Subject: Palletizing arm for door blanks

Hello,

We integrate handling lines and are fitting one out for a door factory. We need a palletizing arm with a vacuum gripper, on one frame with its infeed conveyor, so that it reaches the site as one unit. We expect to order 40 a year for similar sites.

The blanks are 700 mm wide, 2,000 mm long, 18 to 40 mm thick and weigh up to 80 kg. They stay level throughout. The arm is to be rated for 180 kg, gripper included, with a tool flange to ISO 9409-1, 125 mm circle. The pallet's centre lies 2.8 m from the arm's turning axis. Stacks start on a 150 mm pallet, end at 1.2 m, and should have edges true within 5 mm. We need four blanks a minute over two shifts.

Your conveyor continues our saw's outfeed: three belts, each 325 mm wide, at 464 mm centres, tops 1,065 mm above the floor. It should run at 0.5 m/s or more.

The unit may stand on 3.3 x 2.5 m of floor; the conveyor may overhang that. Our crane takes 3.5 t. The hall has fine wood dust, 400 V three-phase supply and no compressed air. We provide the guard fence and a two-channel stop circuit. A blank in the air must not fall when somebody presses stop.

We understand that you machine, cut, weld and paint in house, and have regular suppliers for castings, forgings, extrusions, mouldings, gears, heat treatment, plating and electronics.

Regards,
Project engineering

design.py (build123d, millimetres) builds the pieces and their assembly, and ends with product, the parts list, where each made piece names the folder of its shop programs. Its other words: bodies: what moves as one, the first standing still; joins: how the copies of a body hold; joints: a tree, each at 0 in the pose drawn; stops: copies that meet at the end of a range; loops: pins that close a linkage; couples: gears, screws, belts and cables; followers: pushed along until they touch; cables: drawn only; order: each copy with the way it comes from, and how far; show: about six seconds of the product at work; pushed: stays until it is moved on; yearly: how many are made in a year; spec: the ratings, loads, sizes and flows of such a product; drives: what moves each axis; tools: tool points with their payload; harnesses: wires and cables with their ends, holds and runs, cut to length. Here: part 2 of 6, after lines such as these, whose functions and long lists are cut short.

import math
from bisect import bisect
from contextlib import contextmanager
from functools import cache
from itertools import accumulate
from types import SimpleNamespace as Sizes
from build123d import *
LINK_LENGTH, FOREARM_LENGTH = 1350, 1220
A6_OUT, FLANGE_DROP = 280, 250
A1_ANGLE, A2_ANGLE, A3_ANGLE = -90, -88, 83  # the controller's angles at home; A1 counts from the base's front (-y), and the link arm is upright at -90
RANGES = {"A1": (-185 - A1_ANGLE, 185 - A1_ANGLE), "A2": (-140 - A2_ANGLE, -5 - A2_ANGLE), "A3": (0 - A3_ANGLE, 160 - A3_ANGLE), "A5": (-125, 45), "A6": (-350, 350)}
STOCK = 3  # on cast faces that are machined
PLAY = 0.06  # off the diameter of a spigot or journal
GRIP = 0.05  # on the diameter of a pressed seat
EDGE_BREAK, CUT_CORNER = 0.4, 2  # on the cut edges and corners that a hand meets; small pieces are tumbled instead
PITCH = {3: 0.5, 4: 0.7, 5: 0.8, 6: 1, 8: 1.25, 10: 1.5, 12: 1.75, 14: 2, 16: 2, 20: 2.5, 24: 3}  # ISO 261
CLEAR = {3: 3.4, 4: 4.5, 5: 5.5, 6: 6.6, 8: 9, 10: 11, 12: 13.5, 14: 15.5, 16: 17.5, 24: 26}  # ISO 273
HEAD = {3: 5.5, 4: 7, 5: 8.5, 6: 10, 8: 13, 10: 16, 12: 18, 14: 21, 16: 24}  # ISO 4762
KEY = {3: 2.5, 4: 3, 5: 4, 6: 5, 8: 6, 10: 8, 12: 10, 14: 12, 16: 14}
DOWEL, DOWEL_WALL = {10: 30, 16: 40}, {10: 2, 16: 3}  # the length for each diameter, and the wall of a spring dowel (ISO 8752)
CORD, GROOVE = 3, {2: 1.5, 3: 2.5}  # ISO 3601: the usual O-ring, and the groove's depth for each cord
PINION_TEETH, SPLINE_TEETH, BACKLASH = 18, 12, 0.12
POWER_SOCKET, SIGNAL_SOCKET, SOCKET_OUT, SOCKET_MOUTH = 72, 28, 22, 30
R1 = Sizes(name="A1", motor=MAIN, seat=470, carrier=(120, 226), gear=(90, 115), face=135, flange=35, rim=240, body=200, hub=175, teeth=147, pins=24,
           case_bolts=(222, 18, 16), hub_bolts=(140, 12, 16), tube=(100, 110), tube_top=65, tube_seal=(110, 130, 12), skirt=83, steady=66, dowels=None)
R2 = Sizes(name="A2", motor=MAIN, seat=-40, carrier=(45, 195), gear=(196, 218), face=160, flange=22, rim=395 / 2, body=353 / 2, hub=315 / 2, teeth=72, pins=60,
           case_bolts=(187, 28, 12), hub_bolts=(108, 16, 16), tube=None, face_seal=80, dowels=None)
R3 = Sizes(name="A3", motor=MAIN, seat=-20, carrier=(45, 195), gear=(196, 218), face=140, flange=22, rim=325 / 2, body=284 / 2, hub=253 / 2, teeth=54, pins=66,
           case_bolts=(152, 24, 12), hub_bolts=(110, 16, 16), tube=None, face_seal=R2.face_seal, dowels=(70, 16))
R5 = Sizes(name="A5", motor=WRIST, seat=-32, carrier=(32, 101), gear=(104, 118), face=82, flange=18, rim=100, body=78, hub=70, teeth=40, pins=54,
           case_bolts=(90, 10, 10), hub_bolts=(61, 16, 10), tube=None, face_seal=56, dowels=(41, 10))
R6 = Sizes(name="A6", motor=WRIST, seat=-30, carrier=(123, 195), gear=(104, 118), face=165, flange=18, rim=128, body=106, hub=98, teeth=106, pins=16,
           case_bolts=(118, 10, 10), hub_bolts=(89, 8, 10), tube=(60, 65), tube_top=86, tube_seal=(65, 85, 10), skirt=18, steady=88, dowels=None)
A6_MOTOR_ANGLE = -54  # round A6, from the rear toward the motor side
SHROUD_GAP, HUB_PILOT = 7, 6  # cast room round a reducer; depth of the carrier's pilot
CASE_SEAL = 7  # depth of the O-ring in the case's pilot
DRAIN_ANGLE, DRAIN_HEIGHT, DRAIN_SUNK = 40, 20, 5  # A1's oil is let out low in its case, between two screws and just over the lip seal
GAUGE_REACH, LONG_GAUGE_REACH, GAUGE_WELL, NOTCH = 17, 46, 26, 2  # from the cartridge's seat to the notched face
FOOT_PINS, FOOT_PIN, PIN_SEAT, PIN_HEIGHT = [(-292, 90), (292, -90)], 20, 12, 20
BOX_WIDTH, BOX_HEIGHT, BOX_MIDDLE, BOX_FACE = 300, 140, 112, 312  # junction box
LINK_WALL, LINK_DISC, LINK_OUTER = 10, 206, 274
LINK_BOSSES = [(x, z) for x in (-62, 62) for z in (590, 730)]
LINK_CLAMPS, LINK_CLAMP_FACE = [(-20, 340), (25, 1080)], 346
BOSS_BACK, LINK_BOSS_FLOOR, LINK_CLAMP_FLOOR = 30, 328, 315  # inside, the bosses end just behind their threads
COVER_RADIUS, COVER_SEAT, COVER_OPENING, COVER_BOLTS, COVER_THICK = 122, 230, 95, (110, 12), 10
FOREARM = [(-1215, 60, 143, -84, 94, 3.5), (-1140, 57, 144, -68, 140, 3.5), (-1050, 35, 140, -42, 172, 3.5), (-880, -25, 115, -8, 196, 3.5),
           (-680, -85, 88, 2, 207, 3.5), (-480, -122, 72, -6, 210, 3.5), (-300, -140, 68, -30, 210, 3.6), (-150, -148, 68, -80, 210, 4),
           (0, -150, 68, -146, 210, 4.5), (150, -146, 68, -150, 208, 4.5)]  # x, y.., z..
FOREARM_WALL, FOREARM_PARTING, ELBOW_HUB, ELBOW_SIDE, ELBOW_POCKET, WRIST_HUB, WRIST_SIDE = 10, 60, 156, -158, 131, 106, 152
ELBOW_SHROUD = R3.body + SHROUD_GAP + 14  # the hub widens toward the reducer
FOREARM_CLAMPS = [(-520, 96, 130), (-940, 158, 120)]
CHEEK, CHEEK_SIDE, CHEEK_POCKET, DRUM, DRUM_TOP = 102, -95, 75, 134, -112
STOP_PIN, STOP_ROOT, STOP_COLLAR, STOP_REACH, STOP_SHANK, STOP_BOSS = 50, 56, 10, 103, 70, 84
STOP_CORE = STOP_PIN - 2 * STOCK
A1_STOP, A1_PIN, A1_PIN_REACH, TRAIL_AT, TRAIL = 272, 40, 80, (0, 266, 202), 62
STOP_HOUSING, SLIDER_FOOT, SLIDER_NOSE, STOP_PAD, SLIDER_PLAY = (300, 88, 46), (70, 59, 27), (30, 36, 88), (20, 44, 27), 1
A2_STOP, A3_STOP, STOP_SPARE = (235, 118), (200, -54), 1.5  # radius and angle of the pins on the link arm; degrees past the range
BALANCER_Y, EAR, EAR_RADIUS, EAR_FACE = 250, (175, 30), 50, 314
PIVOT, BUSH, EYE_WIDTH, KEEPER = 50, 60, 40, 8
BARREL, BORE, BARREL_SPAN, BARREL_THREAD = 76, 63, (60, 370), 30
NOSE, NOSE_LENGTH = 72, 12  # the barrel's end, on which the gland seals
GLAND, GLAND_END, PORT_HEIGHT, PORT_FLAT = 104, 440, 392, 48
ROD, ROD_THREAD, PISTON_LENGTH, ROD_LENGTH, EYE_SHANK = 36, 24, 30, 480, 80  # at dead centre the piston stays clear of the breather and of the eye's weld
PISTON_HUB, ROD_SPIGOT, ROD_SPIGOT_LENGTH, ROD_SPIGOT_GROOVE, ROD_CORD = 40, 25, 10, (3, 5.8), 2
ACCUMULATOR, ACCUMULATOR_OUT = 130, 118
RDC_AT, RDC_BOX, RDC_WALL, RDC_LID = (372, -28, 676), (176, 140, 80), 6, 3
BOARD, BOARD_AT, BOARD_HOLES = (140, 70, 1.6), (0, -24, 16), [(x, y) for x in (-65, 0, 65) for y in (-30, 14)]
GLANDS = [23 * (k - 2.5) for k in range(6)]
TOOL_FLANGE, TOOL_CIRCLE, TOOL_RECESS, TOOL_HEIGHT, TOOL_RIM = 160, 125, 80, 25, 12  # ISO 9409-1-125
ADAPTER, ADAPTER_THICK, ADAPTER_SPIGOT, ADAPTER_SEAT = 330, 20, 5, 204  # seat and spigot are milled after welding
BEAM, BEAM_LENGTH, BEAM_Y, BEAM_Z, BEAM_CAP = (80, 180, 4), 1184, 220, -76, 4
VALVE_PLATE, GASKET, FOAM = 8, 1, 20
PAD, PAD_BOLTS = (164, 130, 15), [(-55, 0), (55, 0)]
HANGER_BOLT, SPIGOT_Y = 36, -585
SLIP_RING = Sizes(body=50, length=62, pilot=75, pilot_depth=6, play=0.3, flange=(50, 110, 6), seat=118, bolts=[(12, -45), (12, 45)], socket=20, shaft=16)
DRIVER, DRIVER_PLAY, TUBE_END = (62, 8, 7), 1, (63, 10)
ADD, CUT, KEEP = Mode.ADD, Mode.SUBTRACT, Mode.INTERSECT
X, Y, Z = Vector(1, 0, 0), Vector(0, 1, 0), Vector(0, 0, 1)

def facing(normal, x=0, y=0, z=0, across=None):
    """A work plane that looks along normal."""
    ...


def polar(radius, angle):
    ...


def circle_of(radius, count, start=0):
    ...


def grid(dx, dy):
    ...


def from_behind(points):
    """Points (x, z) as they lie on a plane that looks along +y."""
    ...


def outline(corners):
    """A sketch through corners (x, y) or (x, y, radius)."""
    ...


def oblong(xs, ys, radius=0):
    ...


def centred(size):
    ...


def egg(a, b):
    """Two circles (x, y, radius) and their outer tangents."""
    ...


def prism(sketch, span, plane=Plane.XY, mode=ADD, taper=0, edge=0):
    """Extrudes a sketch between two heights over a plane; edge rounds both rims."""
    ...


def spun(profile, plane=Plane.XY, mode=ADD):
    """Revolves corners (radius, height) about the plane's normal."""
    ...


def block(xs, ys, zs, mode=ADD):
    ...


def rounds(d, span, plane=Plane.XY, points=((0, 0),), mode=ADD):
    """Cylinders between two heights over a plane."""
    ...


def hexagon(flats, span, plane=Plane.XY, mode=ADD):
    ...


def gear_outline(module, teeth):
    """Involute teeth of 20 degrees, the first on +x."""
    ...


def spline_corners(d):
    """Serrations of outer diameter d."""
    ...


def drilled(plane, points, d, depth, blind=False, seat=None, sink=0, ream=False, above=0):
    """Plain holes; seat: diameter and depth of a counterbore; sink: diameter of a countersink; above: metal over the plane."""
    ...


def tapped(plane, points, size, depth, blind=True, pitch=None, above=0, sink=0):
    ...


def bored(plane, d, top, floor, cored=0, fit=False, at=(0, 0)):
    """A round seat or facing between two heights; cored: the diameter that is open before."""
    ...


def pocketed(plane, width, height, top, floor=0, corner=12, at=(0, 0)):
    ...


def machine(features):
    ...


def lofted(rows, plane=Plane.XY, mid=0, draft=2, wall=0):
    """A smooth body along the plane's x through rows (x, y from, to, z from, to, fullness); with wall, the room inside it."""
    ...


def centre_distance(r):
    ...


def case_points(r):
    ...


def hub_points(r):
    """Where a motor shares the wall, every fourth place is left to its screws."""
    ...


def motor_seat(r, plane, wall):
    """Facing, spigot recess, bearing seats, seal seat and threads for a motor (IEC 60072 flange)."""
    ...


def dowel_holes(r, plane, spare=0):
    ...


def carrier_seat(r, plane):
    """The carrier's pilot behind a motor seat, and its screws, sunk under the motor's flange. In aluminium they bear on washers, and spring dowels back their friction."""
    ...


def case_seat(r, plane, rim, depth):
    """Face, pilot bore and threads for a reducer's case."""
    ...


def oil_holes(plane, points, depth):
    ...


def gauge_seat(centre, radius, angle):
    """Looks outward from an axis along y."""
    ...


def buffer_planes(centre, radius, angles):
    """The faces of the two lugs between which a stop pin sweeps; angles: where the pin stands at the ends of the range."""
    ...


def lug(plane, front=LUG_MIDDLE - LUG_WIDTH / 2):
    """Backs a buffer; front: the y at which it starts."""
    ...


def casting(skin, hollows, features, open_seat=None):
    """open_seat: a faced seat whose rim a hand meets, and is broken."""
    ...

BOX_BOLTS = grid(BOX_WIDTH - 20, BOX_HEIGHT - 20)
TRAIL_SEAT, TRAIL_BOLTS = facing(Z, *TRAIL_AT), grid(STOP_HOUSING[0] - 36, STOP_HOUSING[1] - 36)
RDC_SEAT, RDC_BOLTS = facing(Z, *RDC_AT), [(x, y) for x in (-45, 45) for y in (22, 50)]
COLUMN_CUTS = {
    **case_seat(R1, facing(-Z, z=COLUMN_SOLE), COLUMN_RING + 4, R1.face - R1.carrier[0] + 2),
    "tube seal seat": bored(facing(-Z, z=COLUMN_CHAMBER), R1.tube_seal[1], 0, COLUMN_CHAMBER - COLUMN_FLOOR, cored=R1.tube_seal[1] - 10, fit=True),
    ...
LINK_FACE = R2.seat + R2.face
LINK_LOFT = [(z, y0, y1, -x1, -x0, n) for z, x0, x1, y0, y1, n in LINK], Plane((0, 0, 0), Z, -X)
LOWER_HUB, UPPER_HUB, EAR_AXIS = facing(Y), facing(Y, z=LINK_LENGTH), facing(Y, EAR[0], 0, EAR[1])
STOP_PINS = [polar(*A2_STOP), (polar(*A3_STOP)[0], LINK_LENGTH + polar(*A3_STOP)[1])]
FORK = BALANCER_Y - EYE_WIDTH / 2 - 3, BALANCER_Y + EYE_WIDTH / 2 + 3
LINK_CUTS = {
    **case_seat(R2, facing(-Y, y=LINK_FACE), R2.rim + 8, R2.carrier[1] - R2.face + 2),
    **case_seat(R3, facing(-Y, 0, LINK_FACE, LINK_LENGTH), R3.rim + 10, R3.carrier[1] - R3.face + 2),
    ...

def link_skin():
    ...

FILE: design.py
@cache
def link_hollows():
    with BuildPart() as room:
        lofted(*LINK_LOFT, draft=5, wall=LINK_WALL)
        ends = [(-200, 110), (-96, 110, 8), (-72, 150, 30), (46, 150, 30), (104, 64, 14), (150, 132, 10), (220, 140),
                (220, LINK_LENGTH - 110), (128, LINK_LENGTH - 110, 6), (70, LINK_LENGTH - 160, 60), (-200, LINK_LENGTH - 160)]
        prism(outline(ends), (-400, 0), Plane.XZ, KEEP)
        spun([(0, 0), (R2.rim, 0), (R2.rim, 172, 10), (R2.body + 12, LINK_DISC + 2, 10), (0, LINK_DISC + 2)], facing(Y, across=-Z), CUT)
        rounds(STOP_BOSS - 1, (LINK_FACE, LINK_FACE + STOP_SHANK + 12), facing(Y), from_behind(STOP_PINS), CUT)
        rounds(STOP_CORE, (LINK_FACE - 10, LINK_FACE + STOP_SHANK + STOCK), facing(Y), from_behind(STOP_PINS))
        rounds(BOSS_BACK, (LINK_BOSS_FLOOR, 400), facing(Y), from_behind(LINK_BOSSES), CUT)
        rounds(BOSS_BACK, (LINK_CLAMP_FLOOR, 400), facing(Y), from_behind(LINK_CLAMPS[:1]), CUT)
        rounds(BOSS_BACK, (250, LINK_CLAMP_FLOOR), facing(Y), from_behind(LINK_CLAMPS[1:]))
        prism(oblong((-62, 6), (218, 282), 20), (70, 190))
        rounds(56, (250, 350), facing(Y, z=960))
        for r, hub in ((R2, LOWER_HUB), (R3, UPPER_HUB)):
            rounds(2 * (r.body - STOCK), (LINK_FACE - 10, r.seat + r.gear[1] + 8), hub)
        spun([(0, 200), (COVER_OPENING, 200), (COVER_OPENING, COVER_SEAT + STOCK), (COVER_RADIUS + 7, COVER_SEAT + STOCK, 4), (COVER_RADIUS + 10, 300), (0, 300)], UPPER_HUB)
        prism(egg((*EAR, 56), (EAR[0] + 60, EAR[1] - 20, 112)), (-FORK[1], -FORK[0]), Plane.XZ)
        rounds(22, (165, 205), facing(Y, 183, 0, 211))
        rounds(PIVOT - 2 * STOCK, (EAR_FACE - 116 + STOCK, EAR_FACE + 10), EAR_AXIS)
    return room.part


def make_link_arm():
    return casting(link_skin(), link_hollows(), LINK_CUTS, "A2 case face")


# ================================================================ forearm
A3_MOTOR = facing(-Y, y=R3.seat, across=-X)
WRIST_AXIS, WRIST_FACE = facing(Y, -FOREARM_LENGTH), R5.seat + R5.face
FOREARM_LUGS = buffer_planes((0, 0), A3_STOP[0], [A3_STOP[1] + 90 - A3_ANGLE - q for q in RANGES["A3"]])
RAIL_SEAT, RAIL_BOLTS = facing(Z, 0, 48, 250), [(x, 0) for x in (0, -60, -320, -380)]
ELBOW_CLIP = facing(-Z, -255, -80, -56, Vector(polar(1, -35)))
A3_GAUGE = gauge_seat((0, 58, 0), R3.body, -30)
FOREARM_CUTS = {
    **motor_seat(R3, A3_MOTOR, R3.carrier[0]), **carrier_seat(R3, A3_MOTOR),
    **case_seat(R5, facing(-Y, -FOREARM_LENGTH, WRIST_FACE), WRIST_HUB + 3, R5.carrier[1] - R5.face + 2),
    "rail pads": pocketed(RAIL_SEAT, 460, 44, STOCK, at=(-190, 0)),
    "rail screws": tapped(RAIL_SEAT, RAIL_BOLTS, 10, 20),
    "oil holes": oil_holes(WRIST_AXIS.offset(WRIST_SIDE), grid(0, 90), 22),
    "A3 cartridge": tapped(A3_GAUGE, [(0, 0)], 8, 11, blind=False),
    "clip boss": tapped(ELBOW_CLIP, [(0, 0)], 8, 12),
    "clamp boss": tapped(facing(Y, *FOREARM_CLAMPS[0]), [(0, 0)], 12, 17),
    "wrist clip boss": tapped(facing(Y, *FOREARM_CLAMPS[1], Vector(polar(1, 22)[0], 0, polar(1, 22)[1])), [(0, 0)], 8, 12),
    **{f"buffer {k + 1}": tapped(plane, [(0, 0)], 10, 15) for k, plane in enumerate(FOREARM_LUGS)}}


def forearm_skin():
    with BuildPart() as skin:
        lofted(FOREARM, mid=FOREARM_PARTING)
        prism(outline([(52, 225), (142, 50), (0, -170), (200, -170), (200, 225)]), (-200, 200), Plane.XZ, CUT)
        shroud = LINK_FACE - R3.flange - 18
        spun([(0, ELBOW_SIDE), (ELBOW_HUB - 4, ELBOW_SIDE, 14), (ELBOW_SHROUD, shroud, 4), (0, shroud)], facing(Y, across=-Z))
        spun([(0, WRIST_FACE - STOCK), (WRIST_HUB, WRIST_FACE - STOCK), (WRIST_HUB, WRIST_SIDE, 26), (0, WRIST_SIDE)], WRIST_AXIS)
        for (a, _), (b, _) in zip(RAIL_BOLTS[::2], RAIL_BOLTS[1::2]):
            prism(oblong((b - 26, a + 26), centred(52), 20), (FOREARM_PARTING - RAIL_SEAT.origin.Z, STOCK), RAIL_SEAT, taper=2)
        for at in FOREARM_CLAMPS:
            rounds(50, (-70, 0), facing(Y, *at))
        rounds(28, (-40, 0), ELBOW_CLIP)
        for plane in FOREARM_LUGS:
            lug(plane)
    return skin.part


def forearm_hollows():
    with BuildPart() as room:
        lofted(FOREARM, mid=FOREARM_PARTING, wall=FOREARM_WALL)
        block((60 - FOREARM_LENGTH, 42), (-300, 300), (-300, 300), KEEP)
        rounds(2 * ELBOW_HUB - 2, centred(400), facing(Y), mode=CUT)
        rounds(2 * ELBOW_SHROUD - 2, (R3.seat + R3.carrier[0] - FOREARM_WALL, 200), facing(Y), mode=CUT)
        rounds(2 * WRIST_HUB - 2, centred(400), facing(Y, -FOREARM_LENGTH, across=-X), mode=CUT)
        rounds(64, (10, 95), facing(Y, -260, 0, FOREARM_PARTING + 20))  # core holes
        rounds(64, (40, 110), facing(Y, -650, 0, FOREARM_PARTING + 20))
        prism(egg((-385, -48, 22), (-320, -48, 22)), (-45, 30))  # way out for the A3 cables
        spun([(0, STOCK), (ELBOW_POCKET - 1, STOCK, 4), (ELBOW_POCKET + 2, 150), (0, 150)], A3_MOTOR)
        rounds(2 * (R3.body + SHROUD_GAP), (R3.seat + R3.carrier[0] + HUB_PILOT, 90), facing(Y))
        rounds(GAUGE_WELL, (0, 30), A3_GAUGE)
        pilot = WRIST_FACE - FOREARM_CUTS["A5 case pilot"].floor - 1
        spun([(0, WRIST_FACE - 10), (R5.body - STOCK, WRIST_FACE - 10), (R5.body - STOCK, pilot), (R5.body + 1, pilot), (R5.body + 1, WRIST_SIDE - 22, 12), (0, WRIST_SIDE - 22)], WRIST_AXIS)
    return room.part


def make_forearm():
    return casting(forearm_skin(), forearm_hollows(), FOREARM_CUTS, "A5 case face")


# ================================================================ swing housing
A5_MOTOR = facing(-Y, y=R5.seat, across=Vector(polar(1, 45)[0], 0, polar(1, 45)[1]))
A6_AXIS = facing(Z, -A6_OUT, 0, R6.seat, Vector(polar(1, A6_MOTOR_ANGLE)))
A6_MOTOR = Plane(A6_AXIS.location * Pos(centre_distance(R6), 0) * Rot(0, 0, 90))
DRUM_SOLE = Plane(A6_AXIS.location * Pos(0, 0, -R6.face) * Rot(180, 0, 0))
DRUM_DEPTH, PASSAGE = R6.face - R6.gear[0] + 4, R6.tube[1] + 7
A5_GAUGE = gauge_seat((0, WRIST_FACE - 12, 0), R5.rim, -90)
A6_GAUGE = facing(Z, -A6_OUT, 90, R6.seat - R6.carrier[0] + LONG_GAUGE_REACH, Y)
SWING_CUTS = {
    **motor_seat(R5, A5_MOTOR, R5.carrier[0]), **carrier_seat(R5, A5_MOTOR),
    **motor_seat(R6, A6_MOTOR, R5.carrier[0]),
    **case_seat(R6, DRUM_SOLE, DRUM + 4, R6.face - R6.carrier[0] + 2),
    "tube seal seat": bored(DRUM_SOLE, R6.tube_seal[1], -DRUM_DEPTH, -DRUM_DEPTH - R6.tube_seal[2], cored=PASSAGE, fit=True),
    "slip ring face": bored(A6_AXIS, SLIP_RING.seat, STOCK, 0, PASSAGE),
    "slip ring seat": bored(A6_AXIS, SLIP_RING.pilot, 0, -SLIP_RING.pilot_depth - 1, PASSAGE, fit=True),
    "slip ring screws": tapped(A6_AXIS, SLIP_RING.bolts, 6, 13),
    "oil holes": oil_holes(facing(Z, -A6_OUT, 0, DRUM_TOP + 12), [polar(60, 100), polar(60, 160)], 30),
    "A5 cartridge": tapped(A5_GAUGE, [(0, 0)], 8, 11, blind=False),
    "A6 cartridge": tapped(A6_GAUGE, [(0, 0)], 8, 24, blind=False),
    "clip boss": tapped(facing(Z, 55 - A6_OUT, 55, R6.seat + STOCK, Vector(polar(1, -40))), [(0, 0)], 8, 12)}


def swing_skin():
    with BuildPart() as skin:
        shroud, sole = WRIST_FACE - R5.flange - 14, R6.seat - R6.face - STOCK
        spun([(0, sole), (DRUM, sole), (DRUM - 1, DRUM_TOP, 10), (0, DRUM_TOP)], facing(Z, -A6_OUT))
        prism(egg((0, 0, 100), (centre_distance(R6), 0, 74)), (-138, STOCK), A6_AXIS, edge=5)
        spun([(0, CHEEK_SIDE), (CHEEK - 2, CHEEK_SIDE, 14), (CHEEK, shroud, 3), (0, shroud)], facing(Y))
        prism(outline([(-40, 85), (-118, -34, 40), (-215, -34), (-215, -180), (-135, -180, 40), (40, -85)]), (8 - shroud, -CHEEK_SIDE - 6), Plane.XZ, edge=8)
        prism(outline([(10, -10), (10, 0, 3), (-45, 0, 20), (-75, -25), (-24, -25), (-24, -10, 4)]), centred(24), Plane(A5_GAUGE.origin, Y, -X))  # carries the cartridge
    return skin.part


def swing_hollows():
    with BuildPart() as room:
        passage = PASSAGE / 2
        spun([(0, 10), (R6.body - STOCK, 10), (R6.body - STOCK, -DRUM_DEPTH, 5), (passage, -DRUM_DEPTH), (passage, -R6.face - 12), (0, -R6.face - 12)], DRUM_SOLE)
        wall, steady = -R5.carrier[0], SWING_CUTS["A6 needle bearing seat"]
        spun([(0, wall), (42, wall, 6), (42, steady.top, 8), (steady.cored / 2, steady.top), (steady.cored / 2, -R6.carrier[0]), (0, -R6.carrier[0])], A6_MOTOR)  # the pinion's way
        cup = [(0, 0), (*polar(88, 72), 10), (*polar(90, 110), 40), (*polar(90, 150), 40), (*polar(88, 190), 10)]
        prism(outline(cup), (DRUM_TOP + 12, R6.seat + 12), facing(Z, -A6_OUT))
        prism(oblong((-16, 16), (-88, R6.seat + 24), 14), (-110, -60), facing(-Y, -A6_OUT))  # cable notch
        rounds(GAUGE_WELL, (0, 40), A6_GAUGE)
        spun([(0, STOCK), (CHEEK_POCKET - 1, STOCK, 3), (CHEEK_POCKET + 2, 72), (0, 72)], A5_MOTOR)
        rounds(2 * (R5.body + SHROUD_GAP), (R5.seat + R5.carrier[0] + HUB_PILOT, 30), facing(Y))
        prism(outline([(-112, -58, 8), (-138, -70, 8), (-130, -158, 8), (-48, -112, 8)]), (-30, 70), Plane.XZ)  # lightening pocket
    return room.part


def make_swing_housing():
    return casting(swing_skin(), swing_hollows(), SWING_CUTS)


# ================================================================ standard parts
def make_cap_screw(size, length):
    """ISO 4762."""
    with BuildPart() as part:
        rounds(size, (-length, 0))
        rounds(HEAD[size], (0, size))
        hexagon(KEY[size], (0.45 * size, size), mode=CUT)
    return part.part


def make_countersunk_screw():
    """ISO 10642 M6x20."""
    with BuildPart() as part:
        spun([(0, 0), (6.72, 0), (3, -3.72), (3, -20), (0, -20)])
        hexagon(4, (-2.5, 0), mode=CUT)
    return part.part


def make_foot_bolt():
    """ISO 4017 M24x65."""
    with BuildPart() as part:
        rounds(24, (-65, 0))
        hexagon(36, (0, 15))
    return part.part


def make_ring(bore, outside, width):
    """A washer, bush or band."""
    with BuildPart() as part:
        rounds(outside, (0, width))
        rounds(bore, (0, width), mode=CUT)
    return part.part


def make_o_ring(bore, cord):
    with BuildPart() as part:
        Torus((bore + cord) / 2, cord / 2)
    return part.part


def make_lip_seal(bore, outside, width):
    """DIN 3760."""
    r, R = bore / 2, outside / 2
    with BuildPart() as part:
        spun([(r + 1, width), (R, width), (R, 0), (R - 2, 0), (R - 2, width - 2), (r + 3, width - 2), (r + 2.5, 1), (r - 0.3, 1.5)])
    return part.part


def make_bearing_ring(bore, outside, width, inner):
    middle = (bore + outside) / 4
    race = [(middle - 2, 0), (middle - 2, width / 3), (middle + 2, width / 3), (middle + 2, width * 2 / 3), (middle - 2, width * 2 / 3), (middle - 2, width)]
    with BuildPart() as part:
        if inner:
            spun([(bore / 2, 0), *race, (bore / 2, width)])
        else:
            spun([(outside / 2, 0), *((r + PLAY, z + math.copysign(PLAY, z - width / 2) * (0 < z < width)) for r, z in race), (outside / 2, width)])
    return part.part


def make_needle_bearing(bore, outside, width):
    """Outer ring and rollers as one."""
    return make_ring(bore + 0.04, outside + 0.04, width)


def make_locating_pin(flattened=False):
    """Round or flattened, and held down in its seat by a screw."""
    r, foot = (FOOT_PIN - PLAY) / 2, -PIN_SEAT - 0.6
    with BuildPart() as part:
        spun([(CLEAR[8] / 2, foot - 1.2), (FOOT_PIN / 2 - 3, foot - 1.2), (FOOT_PIN / 2 - 1, foot), (r, foot + 2), (r, PIN_HEIGHT - 5), (r - 2, PIN_HEIGHT), (CLEAR[8] / 2, PIN_HEIGHT)])
        for side in (1, -1) if flattened else ():
            block(sorted((7 * side, 12 * side)), (-12, 12), (0, PIN_HEIGHT), CUT)
    return part.part


def make_dowel(d):
    """ISO 2338."""
    with BuildPart() as part:
        rounds(d, (0, DOWEL[d]))
        chamfer(part.edges().filter_by(GeomType.CIRCLE), d / 10)
    return part.part


def make_spring_dowel(d):
    """ISO 8752, as it sits; its slot lets it give where two drilled holes are a little out of line."""
    r, bore, length = (d + GRIP) / 2, d / 2 - DOWEL_WALL[d], DOWEL[d]
    with BuildPart() as part:
        spun([(bore, 0), (r - 0.6, 0), (r, 2), (r, length - 2), (r - 0.6, length), (bore, length)])
        block((0, d), centred(d / 10), (0, length), CUT)
    return part.part


def make_split_ring(bore, outside, width):
    """A circlip or a guide ring."""
    with BuildPart() as part:
        add(make_ring(bore, outside, width))
        block((0, outside), centred(3), (0, width), CUT)
    return part.part


def make_cartridge(reach):
    """Capped; its sealed pin rests 1 off the notched face."""
    with BuildPart() as part:
        spun([(0, 1 - reach), (1.5, 2.5 - reach), (1.5, 6 - reach), (3, 6 - reach), (3, -9), (4, -9), (4, 0), (7, 0), (7, 11), (6, 12), (0, 12)])
        hexagon(15, (0, 5))
    return part.part


def make_oil_plug():
    """DIN 908 M16x1.5."""
    with BuildPart() as part:
        rounds(16, (-9, 0))
        rounds(21, (0, 4))
        hexagon(8, (-3, 4), mode=CUT)
    return part.part


def make_studded(size, stud, body, height):
    """A buffer on its threaded stud."""
    with BuildPart() as part:
        rounds(size, (-stud, 0))
        spun([(0, 0), (body / 2, 0), (body / 2, height - 2), (body / 2 - 2, height), (0, height)])
    return part.part


def make_standoff(size, flats, length):
    with BuildPart() as part:
        rounds(size, (-1.5 * size, 0))
        hexagon(flats, (0, length))
        rounds(size, (length - 2.25 * size, length), mode=CUT)
    return part.part


def make_clamp(bore, outside, width, height, size, stud):
    """A hinged ring on a threaded foot; what it holds runs along x."""
    with BuildPart() as part:
        rounds(outside, centred(width), facing(X, z=height))
        rounds(min(width - 2, 28), (0, height))
        rounds(size, (-stud, 0))
        for x in (0,) if width < 100 else (16 - width / 2, width / 2 - 16):
            rounds(outside + 8, centred(min(width - 6, 24)), facing(X, x, 0, height))
            prism(oblong(centred(outside + 24), centred(outside / 6), 1), centred(min(width - 8, 20)), facing(X, x, 0, height))
        rounds(bore, centred(width), facing(X, z=height), mode=CUT)
    return part.part


# ================================================================ servo motors (flange face at z = 0, shaft toward -z)
def socket_mouths(m):
    """Power and resolver sockets; both open toward +y."""
    return [Vector(m.flange / 2 + SOCKET_OUT, SOCKET_MOUTH, m.length - back) for back in (POWER_SOCKET, SIGNAL_SOCKET)]


def spigot_groove(m):
    return m.spigot - 2 * GROOVE[m.cord]


def make_motor_housing(m):
    half, notch = m.flange / 2 - 1, m.circle / 2 / math.sqrt(2) - HEAD[m.screw] / 2 - 2
    cap, nose, clear = 0.86 * m.length, 0.2 - m.recess, (m.circle - HEAD[m.screw]) / 2 - 1
    with BuildPart() as part:
        block(centred(m.flange), centred(m.flange), (0, m.plate))
        rounds(2 * m.corner, (0, m.plate), mode=KEEP)
        quarter = [Vector(half, notch - 4), Vector(notch + 8, notch - 2), Vector(notch - 2, notch + 8), Vector(notch - 4, half)]
        prism(outline([tuple(p.rotate(Axis.Z, 90 * k))[:2] for k in range(4) for p in quarter]), (m.plate, cap))
        spun([(0, cap), (clear, cap), (clear, m.length, m.flange / 12), (0, m.length)])
        block(centred(m.flange), centred(m.flange), (0, m.length), KEEP)
        spun([(0, 0), (m.spigot / 2 - PLAY / 2, 0), (m.spigot / 2 - PLAY / 2, nose + 0.5), (m.spigot / 2 - 0.6, nose), (0, nose)])
        spun([(r, -m.recess / 2 + z * m.cord) for r, z in ((spigot_groove(m) / 2, -0.67), (m.spigot, -0.67), (m.spigot, 0.67), (spigot_groove(m) / 2, 0.67))], mode=CUT)
        for mouth, d in zip(socket_mouths(m), (26, 20)):
            rounds(d - 3, (half - 8, mouth.X), facing(X, z=mouth.Z))
            rounds(d, (-14, mouth.Y), facing(Y, mouth.X, 0, mouth.Z))
        rounds(m.stator, (m.stack[0] - 4, m.length - 10), mode=CUT)
        rounds(m.shaft + PLAY, (nose, m.stack[0]), mode=CUT)
        rounds(m.bearing[0] + 16, (nose, m.collar + 1 - m.recess), mode=CUT)
        rounds(20 + PLAY, (m.length - 11, m.length - 3), mode=CUT)
        rounds(CLEAR[m.screw], (0, m.plate), points=circle_of(m.circle / 2, 4, 45), mode=CUT)
    return part.part


def make_motor_ring(m, span, bore):
    """The wound stator, the brake or the resolver, in the housing's bore."""
    with BuildPart() as part:
        rounds(m.stator, span)
        rounds(bore, span, mode=CUT)
        if span == m.resolver:
            spun([(30, span[0] + 4), (m.stator / 2, span[0] + 4), (m.stator / 2, span[1]), (30, span[1])], mode=CUT)
    return part.part


def make_motor_rotor(m):
    with BuildPart() as part:
        prism(outline(spline_corners(m.spline - 0.1)), (-m.recess - m.spline, m.collar + 1 - m.recess))
        rounds(m.shaft, (m.collar + 1 - m.recess, m.brake[1] + 2))
        rounds(m.shaft + 10, (m.stack[0] - 4 + PLAY, m.stack[0]))
        rounds(m.rotor, m.stack)
        rounds(20, (m.brake[1], m.length - 3 - PLAY))
    return part.part

def pinion_profile(r):
    """Bearing journal, seal land, the needles' race where there is one, shank and gear blank, from the motor's end."""
    m = r.motor
    top, shoulder = m.collar - m.recess, -m.recess - m.bearing[2]
    land = shoulder - m.seal[2] - 5.5 if r.tube else -m.recess - 1.7 * m.spline
    journal, seal, race, tip = m.bearing[0] / 2 + 0.005, m.seal[0] / 2, m.needles[0] / 2, m.module * (PINION_TEETH + 2) / 2
    shank, neck, start, end = tip - 2.25 * m.module - 0.5, -r.steady - 2 if r.tube else land, 1 - r.gear[0], -1 - r.gear[1]
    return [(journal - 1, top), (journal, top - 1), (journal, shoulder), (seal, shoulder), (seal, land + 3), (seal - 1.5, land),
            *([(race, land), (race, neck + 1), (race - 1, neck)] if r.tube else []), (shank + 2, neck), (shank, neck - 2), (shank, start), (tip, start), (tip, end)]


def spline_depth(m):
    return m.recess + m.spline + 2


def make_pinion(r):
    m, profile = r.motor, pinion_profile(r)
    with BuildPart() as part:
        spun([(0, profile[0][1]), *profile[:-2], (0, profile[-2][1])])
        prism(gear_outline(m.module, PINION_TEETH), (profile[-1][1], profile[-2][1]))
        prism(outline(spline_corners(m.spline)), (-spline_depth(m), 0), mode=CUT)
        spun([(d / 2, z - m.recess) for d, z in ((m.circlip[0], 0), (m.circlip[1], 0), (m.circlip[1], m.groove), (m.circlip[0], m.groove))], mode=CUT)  # DIN 471
        machine({"pilot": drilled(Plane.XY, [(0, 0)], m.spline - 3.5, spline_depth(m) + 4)})
    return part.part


# ================================================================ cycloidal reducers (z from the motor's flange face)
def waist(r, play=0):
    """The carrier's outline, with the step in which the main bearings and the pin ring hold it."""
    a, b = r.carrier
    third = (b - a) / 3
    return [(r.hub - PLAY / 2 + play, -a - third - play), (r.hub - 12 + play, -a - third - play), (r.hub - 12 + play, third - b + 6 + play), (r.hub - PLAY / 2 + play, third - b + 6 + play)]


def crank_points(r):
    return [(0, 0)] if r.tube else circle_of(centre_distance(r), 3)


def crank_size(r):
    return r.tube[1] + 16 if r.tube else 0.3 * r.hub


def hub_threads(r):
    plane = facing(-Z, z=-r.carrier[1]) if r.tube else facing(Z, z=-r.carrier[0])
    return tapped(plane, hub_points(r), r.hub_bolts[2], {16: 35, 10: 25 if r.tube else 16}[r.hub_bolts[2]])


def case_groove(r):
    """Diameter and height of the O-ring's groove in the case's pilot."""
    return 2 * (r.body - GROOVE[CORD]), (CASE_SEAL if r.tube else -CASE_SEAL) - r.face


def mastering_notch(r):
    prism(outline([(0, -NOTCH), (NOTCH + 1, 1), (-NOTCH - 1, 1)]), centred(10), Plane(NOTCHES[r.name] * facing(X).location), CUT)


DRAIN_SEAT = facing(Vector(polar(1, DRAIN_ANGLE)), *polar(R1.rim - DRAIN_SUNK, DRAIN_ANGLE), DRAIN_HEIGHT - R1.face - R1.skirt, Z)
DRAIN_CUTS = {"seat": bored(DRAIN_SEAT, 24, DRAIN_SUNK, 0), "plug": oil_holes(DRAIN_SEAT, [(0, 0)], 12), "way": drilled(DRAIN_SEAT, [(0, 0)], 10, R1.rim - R1.hub)}


def make_reducer_case(r):
    radius, count, size = r.case_bolts
    inner, body = r.hub + 0.1, r.body - PLAY / 2
    if r.tube:
        top, bottom, flange = -r.carrier[0], -r.face - r.skirt, (-r.face - r.skirt, -r.face)
        outer = [(r.rim - 3, bottom), (r.rim, bottom + 3), (r.rim, -r.face), (body, -r.face), (body, top - 1), (body - 1, top)]
    else:
        top, bottom, flange = -r.carrier[0] - HUB_PILOT - 6, -r.carrier[1], (-r.face, r.flange - r.face)
        outer = [(body - 1, bottom), (body, bottom + 1), (body, flange[0]), (r.rim, flange[0]), (r.rim, flange[1]), (body, flange[1]), (body, top)]
    with BuildPart() as part:
        spun([(inner, top), *waist(r, 0.1 + PLAY / 2), (inner, bottom), *outer])
        groove, height = case_groove(r)
        spun([(groove / 2, height - 2), (r.body, height - 2), (r.body, height + 2), (groove / 2, height + 2)], mode=CUT)
        rounds(CLEAR[size], flange, points=case_points(r), mode=CUT)
        if r.tube and r.skirt > r.flange:
            with BuildSketch(Plane.XY.offset(bottom)):
                with PolarLocations(radius + 15, count, 180 / count):
                    SlotCenterToCenter(30, HEAD[size] + 5)
            extrude(amount=r.skirt - r.flange, mode=CUT)
        if not r.tube:
            mastering_notch(r)
        if r is R1:
            machine(DRAIN_CUTS)
    return part.part


def make_reducer_carrier(r):
    a, b = r.carrier
    hub, bore = r.hub - PLAY / 2, (r.tube[0] if r.tube else r.motor.seal[0] + 5) / 2
    tube = [(bore, -r.tube_top), (r.tube[1] / 2, -r.tube_top), (r.tube[1] / 2, -a)] if r.tube else [(bore, -a)]
    pilot = [(50 - PLAY / 2, -b), (50 - PLAY / 2, -b - 4), (bore, -b - 4)] if r is R6 else [(bore, -b)]
    with BuildPart() as part:
        spun([*tube, (hub - 1, -a), (hub, -a - 1), *waist(r), (hub, 1 - b), (hub - 1, -b), *pilot])
        if r is R6:
            slotted = -r.tube_top, TUBE_END[1] - r.tube_top
            rounds(TUBE_END[0], slotted)
            rounds(r.tube[0], slotted, mode=CUT)
            block(centred(r.tube[1]), centred(DRIVER[1] + DRIVER_PLAY), slotted, CUT)
        for x, y in crank_points(r):
            spun(journal(r, PLAY), facing(Z, x, y), CUT)
        machine({"threads": hub_threads(r), **({"dowels": dowel_holes(r, facing(Z, z=-a))} if r.dowels else {})})
        if r.tube:
            mastering_notch(r)
        else:
            spun([(r.face_seal / 2 + u, -a - w) for u, w in ((0, 0), (4, 0), (4, GROOVE[CORD]), (0, GROOVE[CORD]))], mode=CUT)
    return part.part


def journal(r, play=0):
    way = -1 if r.tube else 1
    start, inner, outer = -r.gear[way < 0], r.tube[1] / 2 + PLAY - play if r.tube else 0, crank_size(r) / 2 + play
    return [(inner, start), (outer, start), (outer, start + way * (14 - play)), (outer + 3, start + way * (14 - play)), (outer + 3, start + way * (34 + play)), (inner, start + way * (34 + play))]


def make_reducer_gear(r):
    with BuildPart() as part:
        prism(gear_outline(r.motor.module, r.teeth), (-r.gear[1], -r.gear[0]))
        spun(journal(r))
        if r.tube:
            rounds(r.tube[1] + 2 * PLAY, (-r.gear[1], -r.gear[0]), mode=CUT)
    return part.part


TOOL_PROFILE = ([(TOOL_FLANGE / 2 - 1, 0), (TOOL_FLANGE / 2, 1), (TOOL_FLANGE / 2, TOOL_HEIGHT - TOOL_RIM), (R6.hub, TOOL_HEIGHT - TOOL_RIM), (R6.hub, TOOL_HEIGHT - 1), (R6.hub - 1, TOOL_HEIGHT)],
                [(TOOL_RECESS / 2 + 1, 0), (TOOL_RECESS / 2, 1), (TOOL_RECESS / 2, 8), (R6.tube[0] / 2, 8), (R6.tube[0] / 2, TOOL_HEIGHT - 5), (50, TOOL_HEIGHT - 5), (50, TOOL_HEIGHT - 1), (51, TOOL_HEIGHT)])
TOOL_PIN, *TOOL_BOLTS = circle_of(TOOL_CIRCLE / 2, 12)
TOOL_CUTS = {"tool screws": tapped(facing(-Z), TOOL_BOLTS, 10, TOOL_HEIGHT, blind=False),
             "tool pin": drilled(facing(-Z), [TOOL_PIN], 10, DOWEL[10] / 2, blind=True, ream=True, sink=11),
             "carrier screws": drilled(facing(Z, z=TOOL_HEIGHT), circle_of(*R6.hub_bolts[:2], A6_MOTOR_ANGLE), CLEAR[10], TOOL_RIM)}


def turned(profile, features=None):
    """A turned piece from its outer and inner contours, both with z rising."""
    outer, inner = profile
    with BuildPart() as part:
        spun(outer + (inner or [(0, outer[0][1]), (0, outer[-1][1])])[::-1])
        if features:
            machine(features)
    return part.part


def plate(sketch, thickness, features=None):
    """A flat piece that lies on z = 0."""
    with BuildPart() as part:
        prism(sketch, (0, thickness))
        if features:
            machine(features)
    return part.part


def edges_broken(piece, sides=(Z, -Z), openings=False):
    """The piece with a small chamfer round the outline of its upper and lower face, and round their openings if asked."""
    with BuildPart() as part:
        add(piece)
        faces = [part.faces().sort_by(Axis((0, 0, 0), side))[-1] for side in sides]
        chamfer([edge for face in faces for edge in (face if openings else face.outer_wire()).edges()], EDGE_BREAK)
    return part.part


def box_section(section, length, features=None):
    """A length of rectangular tube (width, height, wall) about the z axis."""
    width, height, wall = section
    with BuildPart() as part:
        with BuildSketch(Plane.XY.offset(-length / 2)):
            RectangleRounded(width, height, 2 * wall)
            RectangleRounded(width - 2 * wall, height - 2 * wall, wall, mode=CUT)
        extrude(amount=length)
        if features:
            machine(features)
    return part.part


def vent(section):
    return {"vent": drilled(facing(-Y, y=-section[1] / 2), [(0, 0)], 5, section[2])}  # for welding


def disc(d):
    with BuildSketch() as sketch:
        Circle(d / 2)
    return sketch.sketch


def through(thickness, points, d, **more):
    return drilled(facing(Z, z=thickness), points, d, thickness, **more)


def tapped_through(thickness, points, size, pitch=None):
    return tapped(facing(Z, z=thickness), points, size, thickness, False, pitch)


def make_tool_flange():
    return turned(TOOL_PROFILE, TOOL_CUTS)


COVER_CUTS = {"screws": through(COVER_THICK, circle_of(*COVER_BOLTS), CLEAR[8]), "oil holes": tapped_through(COVER_THICK, grid(0, 130), 16, 1.5)}


def make_gear_cover():
    return plate(disc(2 * COVER_RADIUS), COVER_THICK, COVER_CUTS)


def make_cover_gasket():
    return plate(disc(2 * COVER_RADIUS), GASKET, {"screws": through(GASKET, circle_of(*COVER_BOLTS), CLEAR[8]), "opening": through(GASKET, [(0, 0)], 2 * COVER_OPENING)})


def stud_end(size, length, relief):
    """The contour of a threaded end from its tip at z = -length to the shoulder."""
    r = size / 2
    return [(r - 2, -length), (r, 2 - length), (r, -relief), (r - 2.2, -relief), (r - 2.2, 0)]


def stop_pin_profile(d, reach):
    """Fitted shank, collar and pin. The bore lets the air out of the seat, and is tapped for a puller."""
    shank, r, bore = (STOP_PIN + GRIP) / 2, d / 2, 5.1
    return ([(shank - 1, -STOP_SHANK), (shank, 3 - STOP_SHANK), (shank, 0), (STOP_ROOT / 2, 0), (STOP_ROOT / 2, STOP_COLLAR), (r, 2 * STOP_COLLAR), (r, reach - 2), (r - 2, reach)],
            [(bore, -STOP_SHANK), (bore, reach - 24), (6, reach - 24), (6, reach)])


def make_stop_pin(d, reach):
    return turned(stop_pin_profile(d, reach))


TRACK = SLIDER_FOOT[0] + 2 * (TRAIL + STOP_PAD[0])
STOP_HOUSING_CUTS = {"track": pocketed(facing(-Z), TRACK, SLIDER_FOOT[1] + SLIDER_PLAY, 0, -SLIDER_FOOT[2] - SLIDER_PLAY, corner=8),
                     "slot": pocketed(facing(-Z), SLIDER_NOSE[0] + 2 * TRAIL + STOP_PAD[0], SLIDER_NOSE[1] + 2 * SLIDER_PLAY, -SLIDER_FOOT[2], -STOP_HOUSING[2] - 1, corner=8),
                     "screws": through(STOP_HOUSING[2], TRAIL_BOLTS, CLEAR[16], seat=(HEAD[16] + 2, 12))}


def slab(size, corner):
    return oblong(centred(size[0]), centred(size[1]), corner)


def make_stop_housing():
    return plate(slab(STOP_HOUSING, 6), STOP_HOUSING[2], STOP_HOUSING_CUTS)


def make_stop_slider():
    with BuildPart() as part:
        prism(slab(SLIDER_FOOT, 6), (0, SLIDER_FOOT[2]))
        prism(slab(SLIDER_NOSE, 3), (0, SLIDER_NOSE[2]))
    return part.part


def make_stop_pad():
    return plate(slab(STOP_PAD, 0), STOP_PAD[2])


# ================================================================ counterbalance
NOSE_START, BARREL_LENGTH = BARREL_SPAN[1] - NOSE_LENGTH, BARREL_SPAN[1] - BARREL_SPAN[0]
GLAND_START, BARREL_SHOULDER = NOSE_START - BARREL_THREAD, BARREL_LENGTH - NOSE_LENGTH - 1
NOSE_GROOVE, GLAND_SEAL = (NOSE_START + 4, NOSE_START + 8), NOSE + 2 * (GROOVE[CORD] - CORD)
# Grooves as diameter, from, to: ISO 7425-1 for the piston's seal, ISO 5597 for the rod's, ISO 6195 for the wiper; the guide rings are cut from strip of 1.5
PISTON_GROOVES = {"rear guide": (BORE - 3, 3.5, 9.1), "seal": (BORE - 11, 12.9, 17.1), "front guide": (BORE - 3, 20.9, 26.5)}
ROD_GROOVES = {"guide": (ROD + 3, GLAND_END - 31, GLAND_END - 21.3), "seal": (ROD + 8, GLAND_END - 18, GLAND_END - 11.7), "wiper": (ROD + 8, GLAND_END - 7, GLAND_END - 2)}
PISTON_LAND, ROD_LAND, PORT_SEAL = BORE / 2 - 0.15, ROD / 2 + 0.15, (16.7, 24, 1.5)
BARREL_PROFILE = ([(BARREL / 2, 0), (BARREL / 2, BARREL_SHOULDER - 2), ((NOSE - PLAY) / 2, BARREL_SHOULDER), ((NOSE - PLAY) / 2, BARREL_LENGTH - 2.5), (NOSE / 2 - 1, BARREL_LENGTH)],
                  [(BORE / 2, 0), (BORE / 2, BARREL_LENGTH)])
BARREL_CUTS = {"breather": drilled(facing(-X, -BARREL / 2, 0, 10), [(0, 0)], 4, 8)}  # under the piston's dry side


def grooved(r, *grooves):
    """The corners of grooves in a face of radius r."""
    return [corner for d, a, b in grooves for corner in ((r, a), (d / 2, a), (d / 2, b), (r, b))]


GLAND_PROFILE = ([(GLAND / 2 - 3, GLAND_START), (GLAND / 2, GLAND_START + 3), (GLAND / 2, GLAND_END - 18), (GLAND / 2 - 6, GLAND_END - 12), (30, GLAND_END - 12), (30, GLAND_END - 1), (29, GLAND_END)],
                 [(BARREL / 2 + 1, GLAND_START), (BARREL / 2, GLAND_START + 1), (BARREL / 2, NOSE_START), (NOSE / 2 + 1, NOSE_START), (NOSE / 2, NOSE_START + 1),
                  *grooved(NOSE / 2, (GLAND_SEAL + 2 * CORD, *NOSE_GROOVE)), (NOSE / 2, BARREL_SPAN[1]), (26, BARREL_SPAN[1]), (26, PORT_HEIGHT + 14), (ROD_LAND + 1, PORT_HEIGHT + 14),
                  (ROD_LAND, PORT_HEIGHT + 15), *grooved(ROD_LAND, *ROD_GROOVES.values()), (ROD_LAND, GLAND_END - 1), (ROD_LAND + 1, GLAND_END)])
FITTINGS = {0: "Accumulator", 180: "Accumulator", 90: "Pressure gauge", 135: "Test coupling", 315: "Test coupling", 225: "Safety valve"}  # the lower coupling fills, the upper one bleeds


def gland_port(angle):
    """The flat and the thread of a port."""
    plane = facing(Vector(polar(1, angle)), *polar(PORT_FLAT, angle), PORT_HEIGHT, Z)
    return bored(plane, 34, GLAND / 2 - PORT_FLAT, 0), oil_holes(plane, [(0, 0)], 25)


GLAND_CUTS = {f"{name} {angle}": cut for angle in FITTINGS for name, cut in zip(("flat", "port"), gland_port(angle))}
PORTS = [GLAND_CUTS[f"port {angle}"].plane for angle in FITTINGS]
PISTON_TOP, PISTON_THREAD = PISTON_LENGTH + ROD_SPIGOT_LENGTH, PISTON_LENGTH - 1
PISTON_PROFILE = ([(BORE / 2 - 1, 0), (PISTON_LAND, 1.5), *grooved(PISTON_LAND, *PISTON_GROOVES.values()), (PISTON_LAND, PISTON_LENGTH - 1.5), (BORE / 2 - 1, PISTON_LENGTH),
                   (PISTON_HUB / 2, PISTON_LENGTH), (PISTON_HUB / 2, PISTON_TOP - 1), (PISTON_HUB / 2 - 1, PISTON_TOP)],
                  [(ROD_THREAD / 2, 0), (ROD_THREAD / 2, PISTON_THREAD), (ROD_SPIGOT / 2, PISTON_THREAD), (ROD_SPIGOT / 2, PISTON_TOP - 2), (ROD_SPIGOT / 2 + 0.7, PISTON_TOP)])
ROD_END = 30
ROD_PLAIN = ROD_LENGTH - 2 * ROD_END
ROD_O_RING, SPIGOT_LAND = ROD_SPIGOT - 2 * GROOVE[ROD_CORD], (ROD_SPIGOT - PLAY) / 2
ROD_PROFILE = [*stud_end(ROD_THREAD, ROD_END, 6), (ROD_THREAD / 2, 0), (SPIGOT_LAND, 1), *grooved(SPIGOT_LAND, (ROD_O_RING, *ROD_SPIGOT_GROOVE)), (SPIGOT_LAND, ROD_SPIGOT_LENGTH),
               (ROD / 2 - 1, ROD_SPIGOT_LENGTH), (ROD / 2, ROD_SPIGOT_LENGTH + 3), (ROD / 2, ROD_PLAIN - 3), (ROD / 2 - 1, ROD_PLAIN),
               *((r, ROD_PLAIN - z) for r, z in stud_end(ROD_THREAD, ROD_END, 6)[::-1])], None
FOOT_EYE = Sizes(radius=55, shank=BARREL_SPAN[0], half=44, thick=2 * EYE_WIDTH, cuts={})
ROD_EYE = Sizes(radius=45, shank=EYE_SHANK, half=22, thick=EYE_WIDTH, cuts={"rod thread": tapped(facing(X, EYE_SHANK), [(0, 0)], ROD_THREAD, ROD_END + 1.5 * PITCH[ROD_THREAD])})
PIN_LENGTHS, PIN_BOLTS = {"rear": 59 + 2 * EYE_WIDTH + 1, "front": 114}, grid(32, 0)
PIN_SCREWS, BUSH_DEPTHS = tapped(Plane.XY, PIN_BOLTS, 8, 20), {"rear": [(k + 0.5) * EYE_WIDTH + 0.5 for k in (0, 1)], "front": [EAR_FACE - BALANCER_Y]}
KEEPER_CUTS = {"screws": through(KEEPER, PIN_BOLTS + LINK_CUTS["keeper screws"].points, CLEAR[8]), "nipple": through(KEEPER, [(0, 0)], CLEAR[8])}


def eye_outline(eye):
    turn = math.degrees(math.atan2(eye.half, eye.shank) + math.acos(eye.radius / math.hypot(eye.half, eye.shank)))
    with BuildSketch() as sketch:
        with BuildLine():
            ThreePointArc(polar(eye.radius, turn), (-eye.radius, 0), polar(eye.radius, -turn))
            Polyline(polar(eye.radius, -turn), (eye.shank, -eye.half), (eye.shank, eye.half), polar(eye.radius, turn))
        make_face()
    return sketch.sketch


def eye_bore(eye, side=Z):
    return bored(facing(side), BUSH, eye.thick / 2, -eye.thick / 2, fit=True)


def make_eye(eye):
    with BuildPart() as part:
        prism(eye_outline(eye), centred(eye.thick))
        machine({"bore": eye_bore(eye), **eye.cuts})
        machine({"second lead-in": eye_bore(eye, -Z)})
    return part.part


def make_barrel():
    return turned(BARREL_PROFILE, BARREL_CUTS)


def make_gland():
    return turned(GLAND_PROFILE, GLAND_CUTS)


def make_piston():
    return turned(PISTON_PROFILE)


def make_piston_rod():
    return turned(ROD_PROFILE)


def pivot_profile(which):
    length, r = PIN_LENGTHS[which], PIVOT / 2 - PLAY / 2
    seat = [(PIVOT / 2 + GRIP / 2, 2 - length), (PIVOT / 2 + GRIP / 2, 58 - length), (r, 59 - length)] if which == "rear" else [(r, 2 - length)]
    return [(r - 1, -length), *seat, (r, -1), (r - 1, 0)], None


def pivot_cuts(which):
    """Grease goes from a nipple in the pin's end to the groove of each bush"""
    return {"screws": PIN_SCREWS, "nipple": tapped(Plane.XY, [(0, 0)], 8, 10, pitch=1), "grease way": drilled(Plane.XY, [(0, 0)], 6, BUSH_DEPTHS[which][-1] + 3, blind=True),
            "grease holes": drilled(facing(Y, y=PIVOT / 2), [(0, depth) for depth in BUSH_DEPTHS[which]], 4, PIVOT / 2)}


def make_pivot_pin(which):
    return turned(pivot_profile(which), pivot_cuts(which))


def make_pivot_bush():
    bore, outside = PIVOT / 2 + 0.02, (BUSH + GRIP) / 2
    return turned(([(outside, 0), (outside, EYE_WIDTH)], [(bore, 0), *grooved(bore, (PIVOT + 2, EYE_WIDTH / 2 - 2.5, EYE_WIDTH / 2 + 2.5)), (bore, EYE_WIDTH)]))


def make_grease_nipple():
    """DIN 71412 A; it seals by its taper thread, and its neck reaches through the keeper."""
    with BuildPart() as part:
        spun([(0, -6), (4, -6), (4, KEEPER + 1), (2.4, KEEPER + 1), (2.4, KEEPER + 7), (3.25, KEEPER + 9), (2, KEEPER + 12), (0, KEEPER + 12)])
        hexagon(9, (KEEPER + 0.5, KEEPER + 4.5))
    return part.part


def make_packing(groove, face):
    """A seal or wiper, from its groove's floor to its lips, which the diameter that they wipe presses back."""
    floor, width, lip = groove[0] / 2, groove[2] - groove[1] - 0.2, face / 2 + math.copysign(0.6, face - groove[0])
    heel = lip + (floor - lip) / 5
    with BuildPart() as part:
        spun([(floor, 0), (heel, 0), (lip, width / 4), (heel, width / 2), (lip, 3 * width / 4), (heel, width), (floor, width)])
    return part.part


def make_guide_ring(groove, face):
    return make_split_ring(*sorted((groove[0], face - math.copysign(PLAY, face - groove[0]))), groove[2] - groove[1] - 0.2)


def make_port_fitting(cap, height):
    """A capped coupling or valve."""
    with BuildPart() as part:
        add(make_studded(16, 14, cap, height))
        hexagon(22, (0, 9))
    return part.part


def make_keeper_plate():
    return plate(egg((-32, 0, 22), (32, 0, 22)), KEEPER, KEEPER_CUTS)


def make_pivot_cap():
    return plate(disc(92), KEEPER, {"screws": through(KEEPER, [(0, 0), *PIN_BOLTS], CLEAR[8])})


def make_accumulator():
    """Diaphragm accumulator on an angle fitting; it lies along -x."""
    out, r = ACCUMULATOR_OUT - PORT_FLAT - PORT_SEAL[2], ACCUMULATOR / 2
    with BuildPart() as part:
        rounds(16, (-14, 0))
        rounds(32, (0, out + 18))
        spun([(0, 0), (14, 0), (14, 44), (r, 44, 48), (r, 196, 48), (14, 196), (14, 214), (0, 214)], facing(-X, z=out))
        spun([(0, -4), (4, -4), (4, 50), (r - 6, 50, 44), (r - 6, 190, 44), (0, 190)], facing(-X, z=out), CUT)
        rounds(6, (-14, out), mode=CUT)
    return part.part


def make_gauge():
    with BuildPart() as part:
        rounds(16, (-14, 0))
        hexagon(24, (0, 24))
        rounds(12, (0, 40), facing(X, z=15))
        rounds(64, (4, 32), points=[(66, 0)])
        rounds(56, (29, 32), points=[(66, 0)], mode=CUT)
    return part.part


def make_bellows(length):
    folds = [(31 + 9 * (k % 2), 12 + (length - 20) * k / 16) for k in range(17)]
    with BuildPart() as part:
        spun([(32, 0), *((r + 1, z) for r, z in folds), (ROD / 2 + 2, length - 5), (ROD / 2 + 2, length), (ROD / 2, length), (ROD / 2, length - 7), *((r - 1, z) for r, z in folds[-2:0:-1]), (29.3, 12), (29.3, 0)])
    return part.part


# ================================================================ electrical boxes
RDC_LID_BOLTS = grid(RDC_BOX[0] - 16, RDC_BOX[1] - 16)
GLAND_HEIGHT = BOARD_AT[2] + BOARD[2] + 4
RDC_CUTS = {"room": pocketed(Plane.XY, RDC_BOX[0] - 2 * RDC_WALL, RDC_BOX[1] - 2 * RDC_WALL, RDC_BOX[2], 8, corner=24),
            "lid screws": tapped(facing(Z, z=RDC_BOX[2]), RDC_LID_BOLTS, 6, 15),
            "fixing holes": through(8, RDC_BOLTS, CLEAR[6]),
            "standoffs": tapped_through(8, [(x + BOARD_AT[0], y + BOARD_AT[1]) for x, y in BOARD_HOLES], 3),
            "glands": tapped(facing(Y, 0, RDC_BOX[1] / 2, GLAND_HEIGHT), [(x, 0) for x in GLANDS], 12, RDC_WALL + 2, False, 1.5),
            "breather": tapped(facing(-Y, y=-RDC_BOX[1] / 2), [(15, 42)], 12, RDC_WALL + 2, False, 1.5),
            "front screws": tapped(facing(-Y, y=-RDC_BOX[1] / 2), [(56, 28), (56, 56)], 6, RDC_WALL + 2, False)}
CONNECTOR_PLATE, MOTOR_SOCKET_AT, DATA_SOCKET_AT, TOOL_SOCKET_AT, EARTH_AT = 8, (0, 0), (72, 0), (-70, 14), (-70, -30)
MOTOR_SOCKET_BOLTS = grid(70, 66)
TONGUE, TONGUE_CLAMP = (50, 130, 8), (0, 110)  # holds the harness to the plate, which comes off with it
TONGUE_CUTS = {"clamp": tapped(facing(Z, *TONGUE_CLAMP, TONGUE[2], Y), [(0, 0)], 12, TONGUE[2], blind=False)}
CONNECTOR_CUTS = {"screws": through(CONNECTOR_PLATE, BOX_BOLTS, CLEAR[6]),
                  "motor socket": pocketed(Plane.XY, 80, 48, CONNECTOR_PLATE, corner=4),
                  "socket screws": tapped_through(CONNECTOR_PLATE, MOTOR_SOCKET_BOLTS, 6),
                  "data socket": tapped_through(CONNECTOR_PLATE, [DATA_SOCKET_AT], 20, 1.5),
                  "tool socket": tapped_through(CONNECTOR_PLATE, [TOOL_SOCKET_AT], 16, 1.5),
                  "earth": tapped_through(CONNECTOR_PLATE, [EARTH_AT], 8)}
ARM_CLAMP_AT, ARM_THICK = (-45, 218), 12
ARM_CUTS = {"screws": through(ARM_THICK, COLUMN_CUTS["arm screws"].points, CLEAR[8]), "clamp": tapped_through(ARM_THICK, [ARM_CLAMP_AT], 12)}


def rdc_outline():
    return oblong(centred(RDC_BOX[0]), centred(RDC_BOX[1]), 8)


def make_resolver_box():
    return plate(rdc_outline(), RDC_BOX[2], RDC_CUTS)


def make_resolver_box_lid():
    return plate(rdc_outline(), RDC_LID, {"screws": through(RDC_LID, RDC_LID_BOLTS, CLEAR[6])})


def make_lid_gasket():
    room = RDC_CUTS["room"]
    return plate(rdc_outline(), GASKET, {"screws": through(GASKET, RDC_LID_BOLTS, CLEAR[6]), "window": pocketed(Plane.XY, room.width, room.height, GASKET, corner=room.corner + 4)})


def make_resolver_board():
    return plate(oblong(centred(BOARD[0]), centred(BOARD[1]), 4), BOARD[2], {"screws": through(BOARD[2], BOARD_HOLES, 3.2)})


def make_cable_gland():
    with BuildPart() as part:
        spun([(0, -8), (6, -8), (6, 5.5), (8.35, 5.5), (8.35, 16), (6, 22), (0, 22)])
        hexagon(15, (0, 3.5))
        rounds(6.5, (-8, 22), mode=CUT)
    return part.part


def make_breather():
    with BuildPart() as part:
        add(make_studded(12, 7, 15, 12))
        hexagon(17, (0, 5))
    return part.part


def make_connector_plate():
    return plate(oblong(centred(BOX_WIDTH), centred(BOX_HEIGHT), 10), CONNECTOR_PLATE, CONNECTOR_CUTS)


def make_clamp_tongue():
    return plate(outline([(-TONGUE[0] / 2, 0), (TONGUE[0] / 2, 0), (TONGUE[0] / 2, TONGUE[1], 15), (-TONGUE[0] / 2, TONGUE[1], 15)]), TONGUE[2], TONGUE_CUTS)


def make_motor_socket():
    with BuildPart() as part:
        prism(oblong(centred(96), centred(80), 6), (0, 10))
        prism(oblong(centred(78), centred(46), 4), (-12, 34))
        prism(oblong(centred(72), centred(40), 3), (18, 34), mode=CUT)
        rounds(CLEAR[6], (0, 10), points=MOTOR_SOCKET_BOLTS, mode=CUT)
    return part.part


def make_round_socket(size):
    with BuildPart() as part:
        rounds(size, (-12, 20))
        hexagon(size + 4, (0, 5))
        rounds(size - 4, (10, 20), mode=CUT)
    return part.part


def make_conduit_arm():
    x, y = ARM_CLAMP_AT
    return plate(outline([(-40, 12, 8), (40, 12, 8), (40, 50, 20), (x + 25, y + 24, 14), (x - 25, y + 24, 14), (-40, 50, 20)]), ARM_THICK, ARM_CUTS)


# ================================================================ gripper
BEAM_FACE = BEAM_Y + BEAM[0] / 2
TIE_LENGTH = 2 * BEAM_Y - BEAM[0]
HANGER_Y = BEAM_FACE + PAD[2] + HANGER_BOLT
ADAPTER_FACE = facing(Z, z=ADAPTER_THICK)
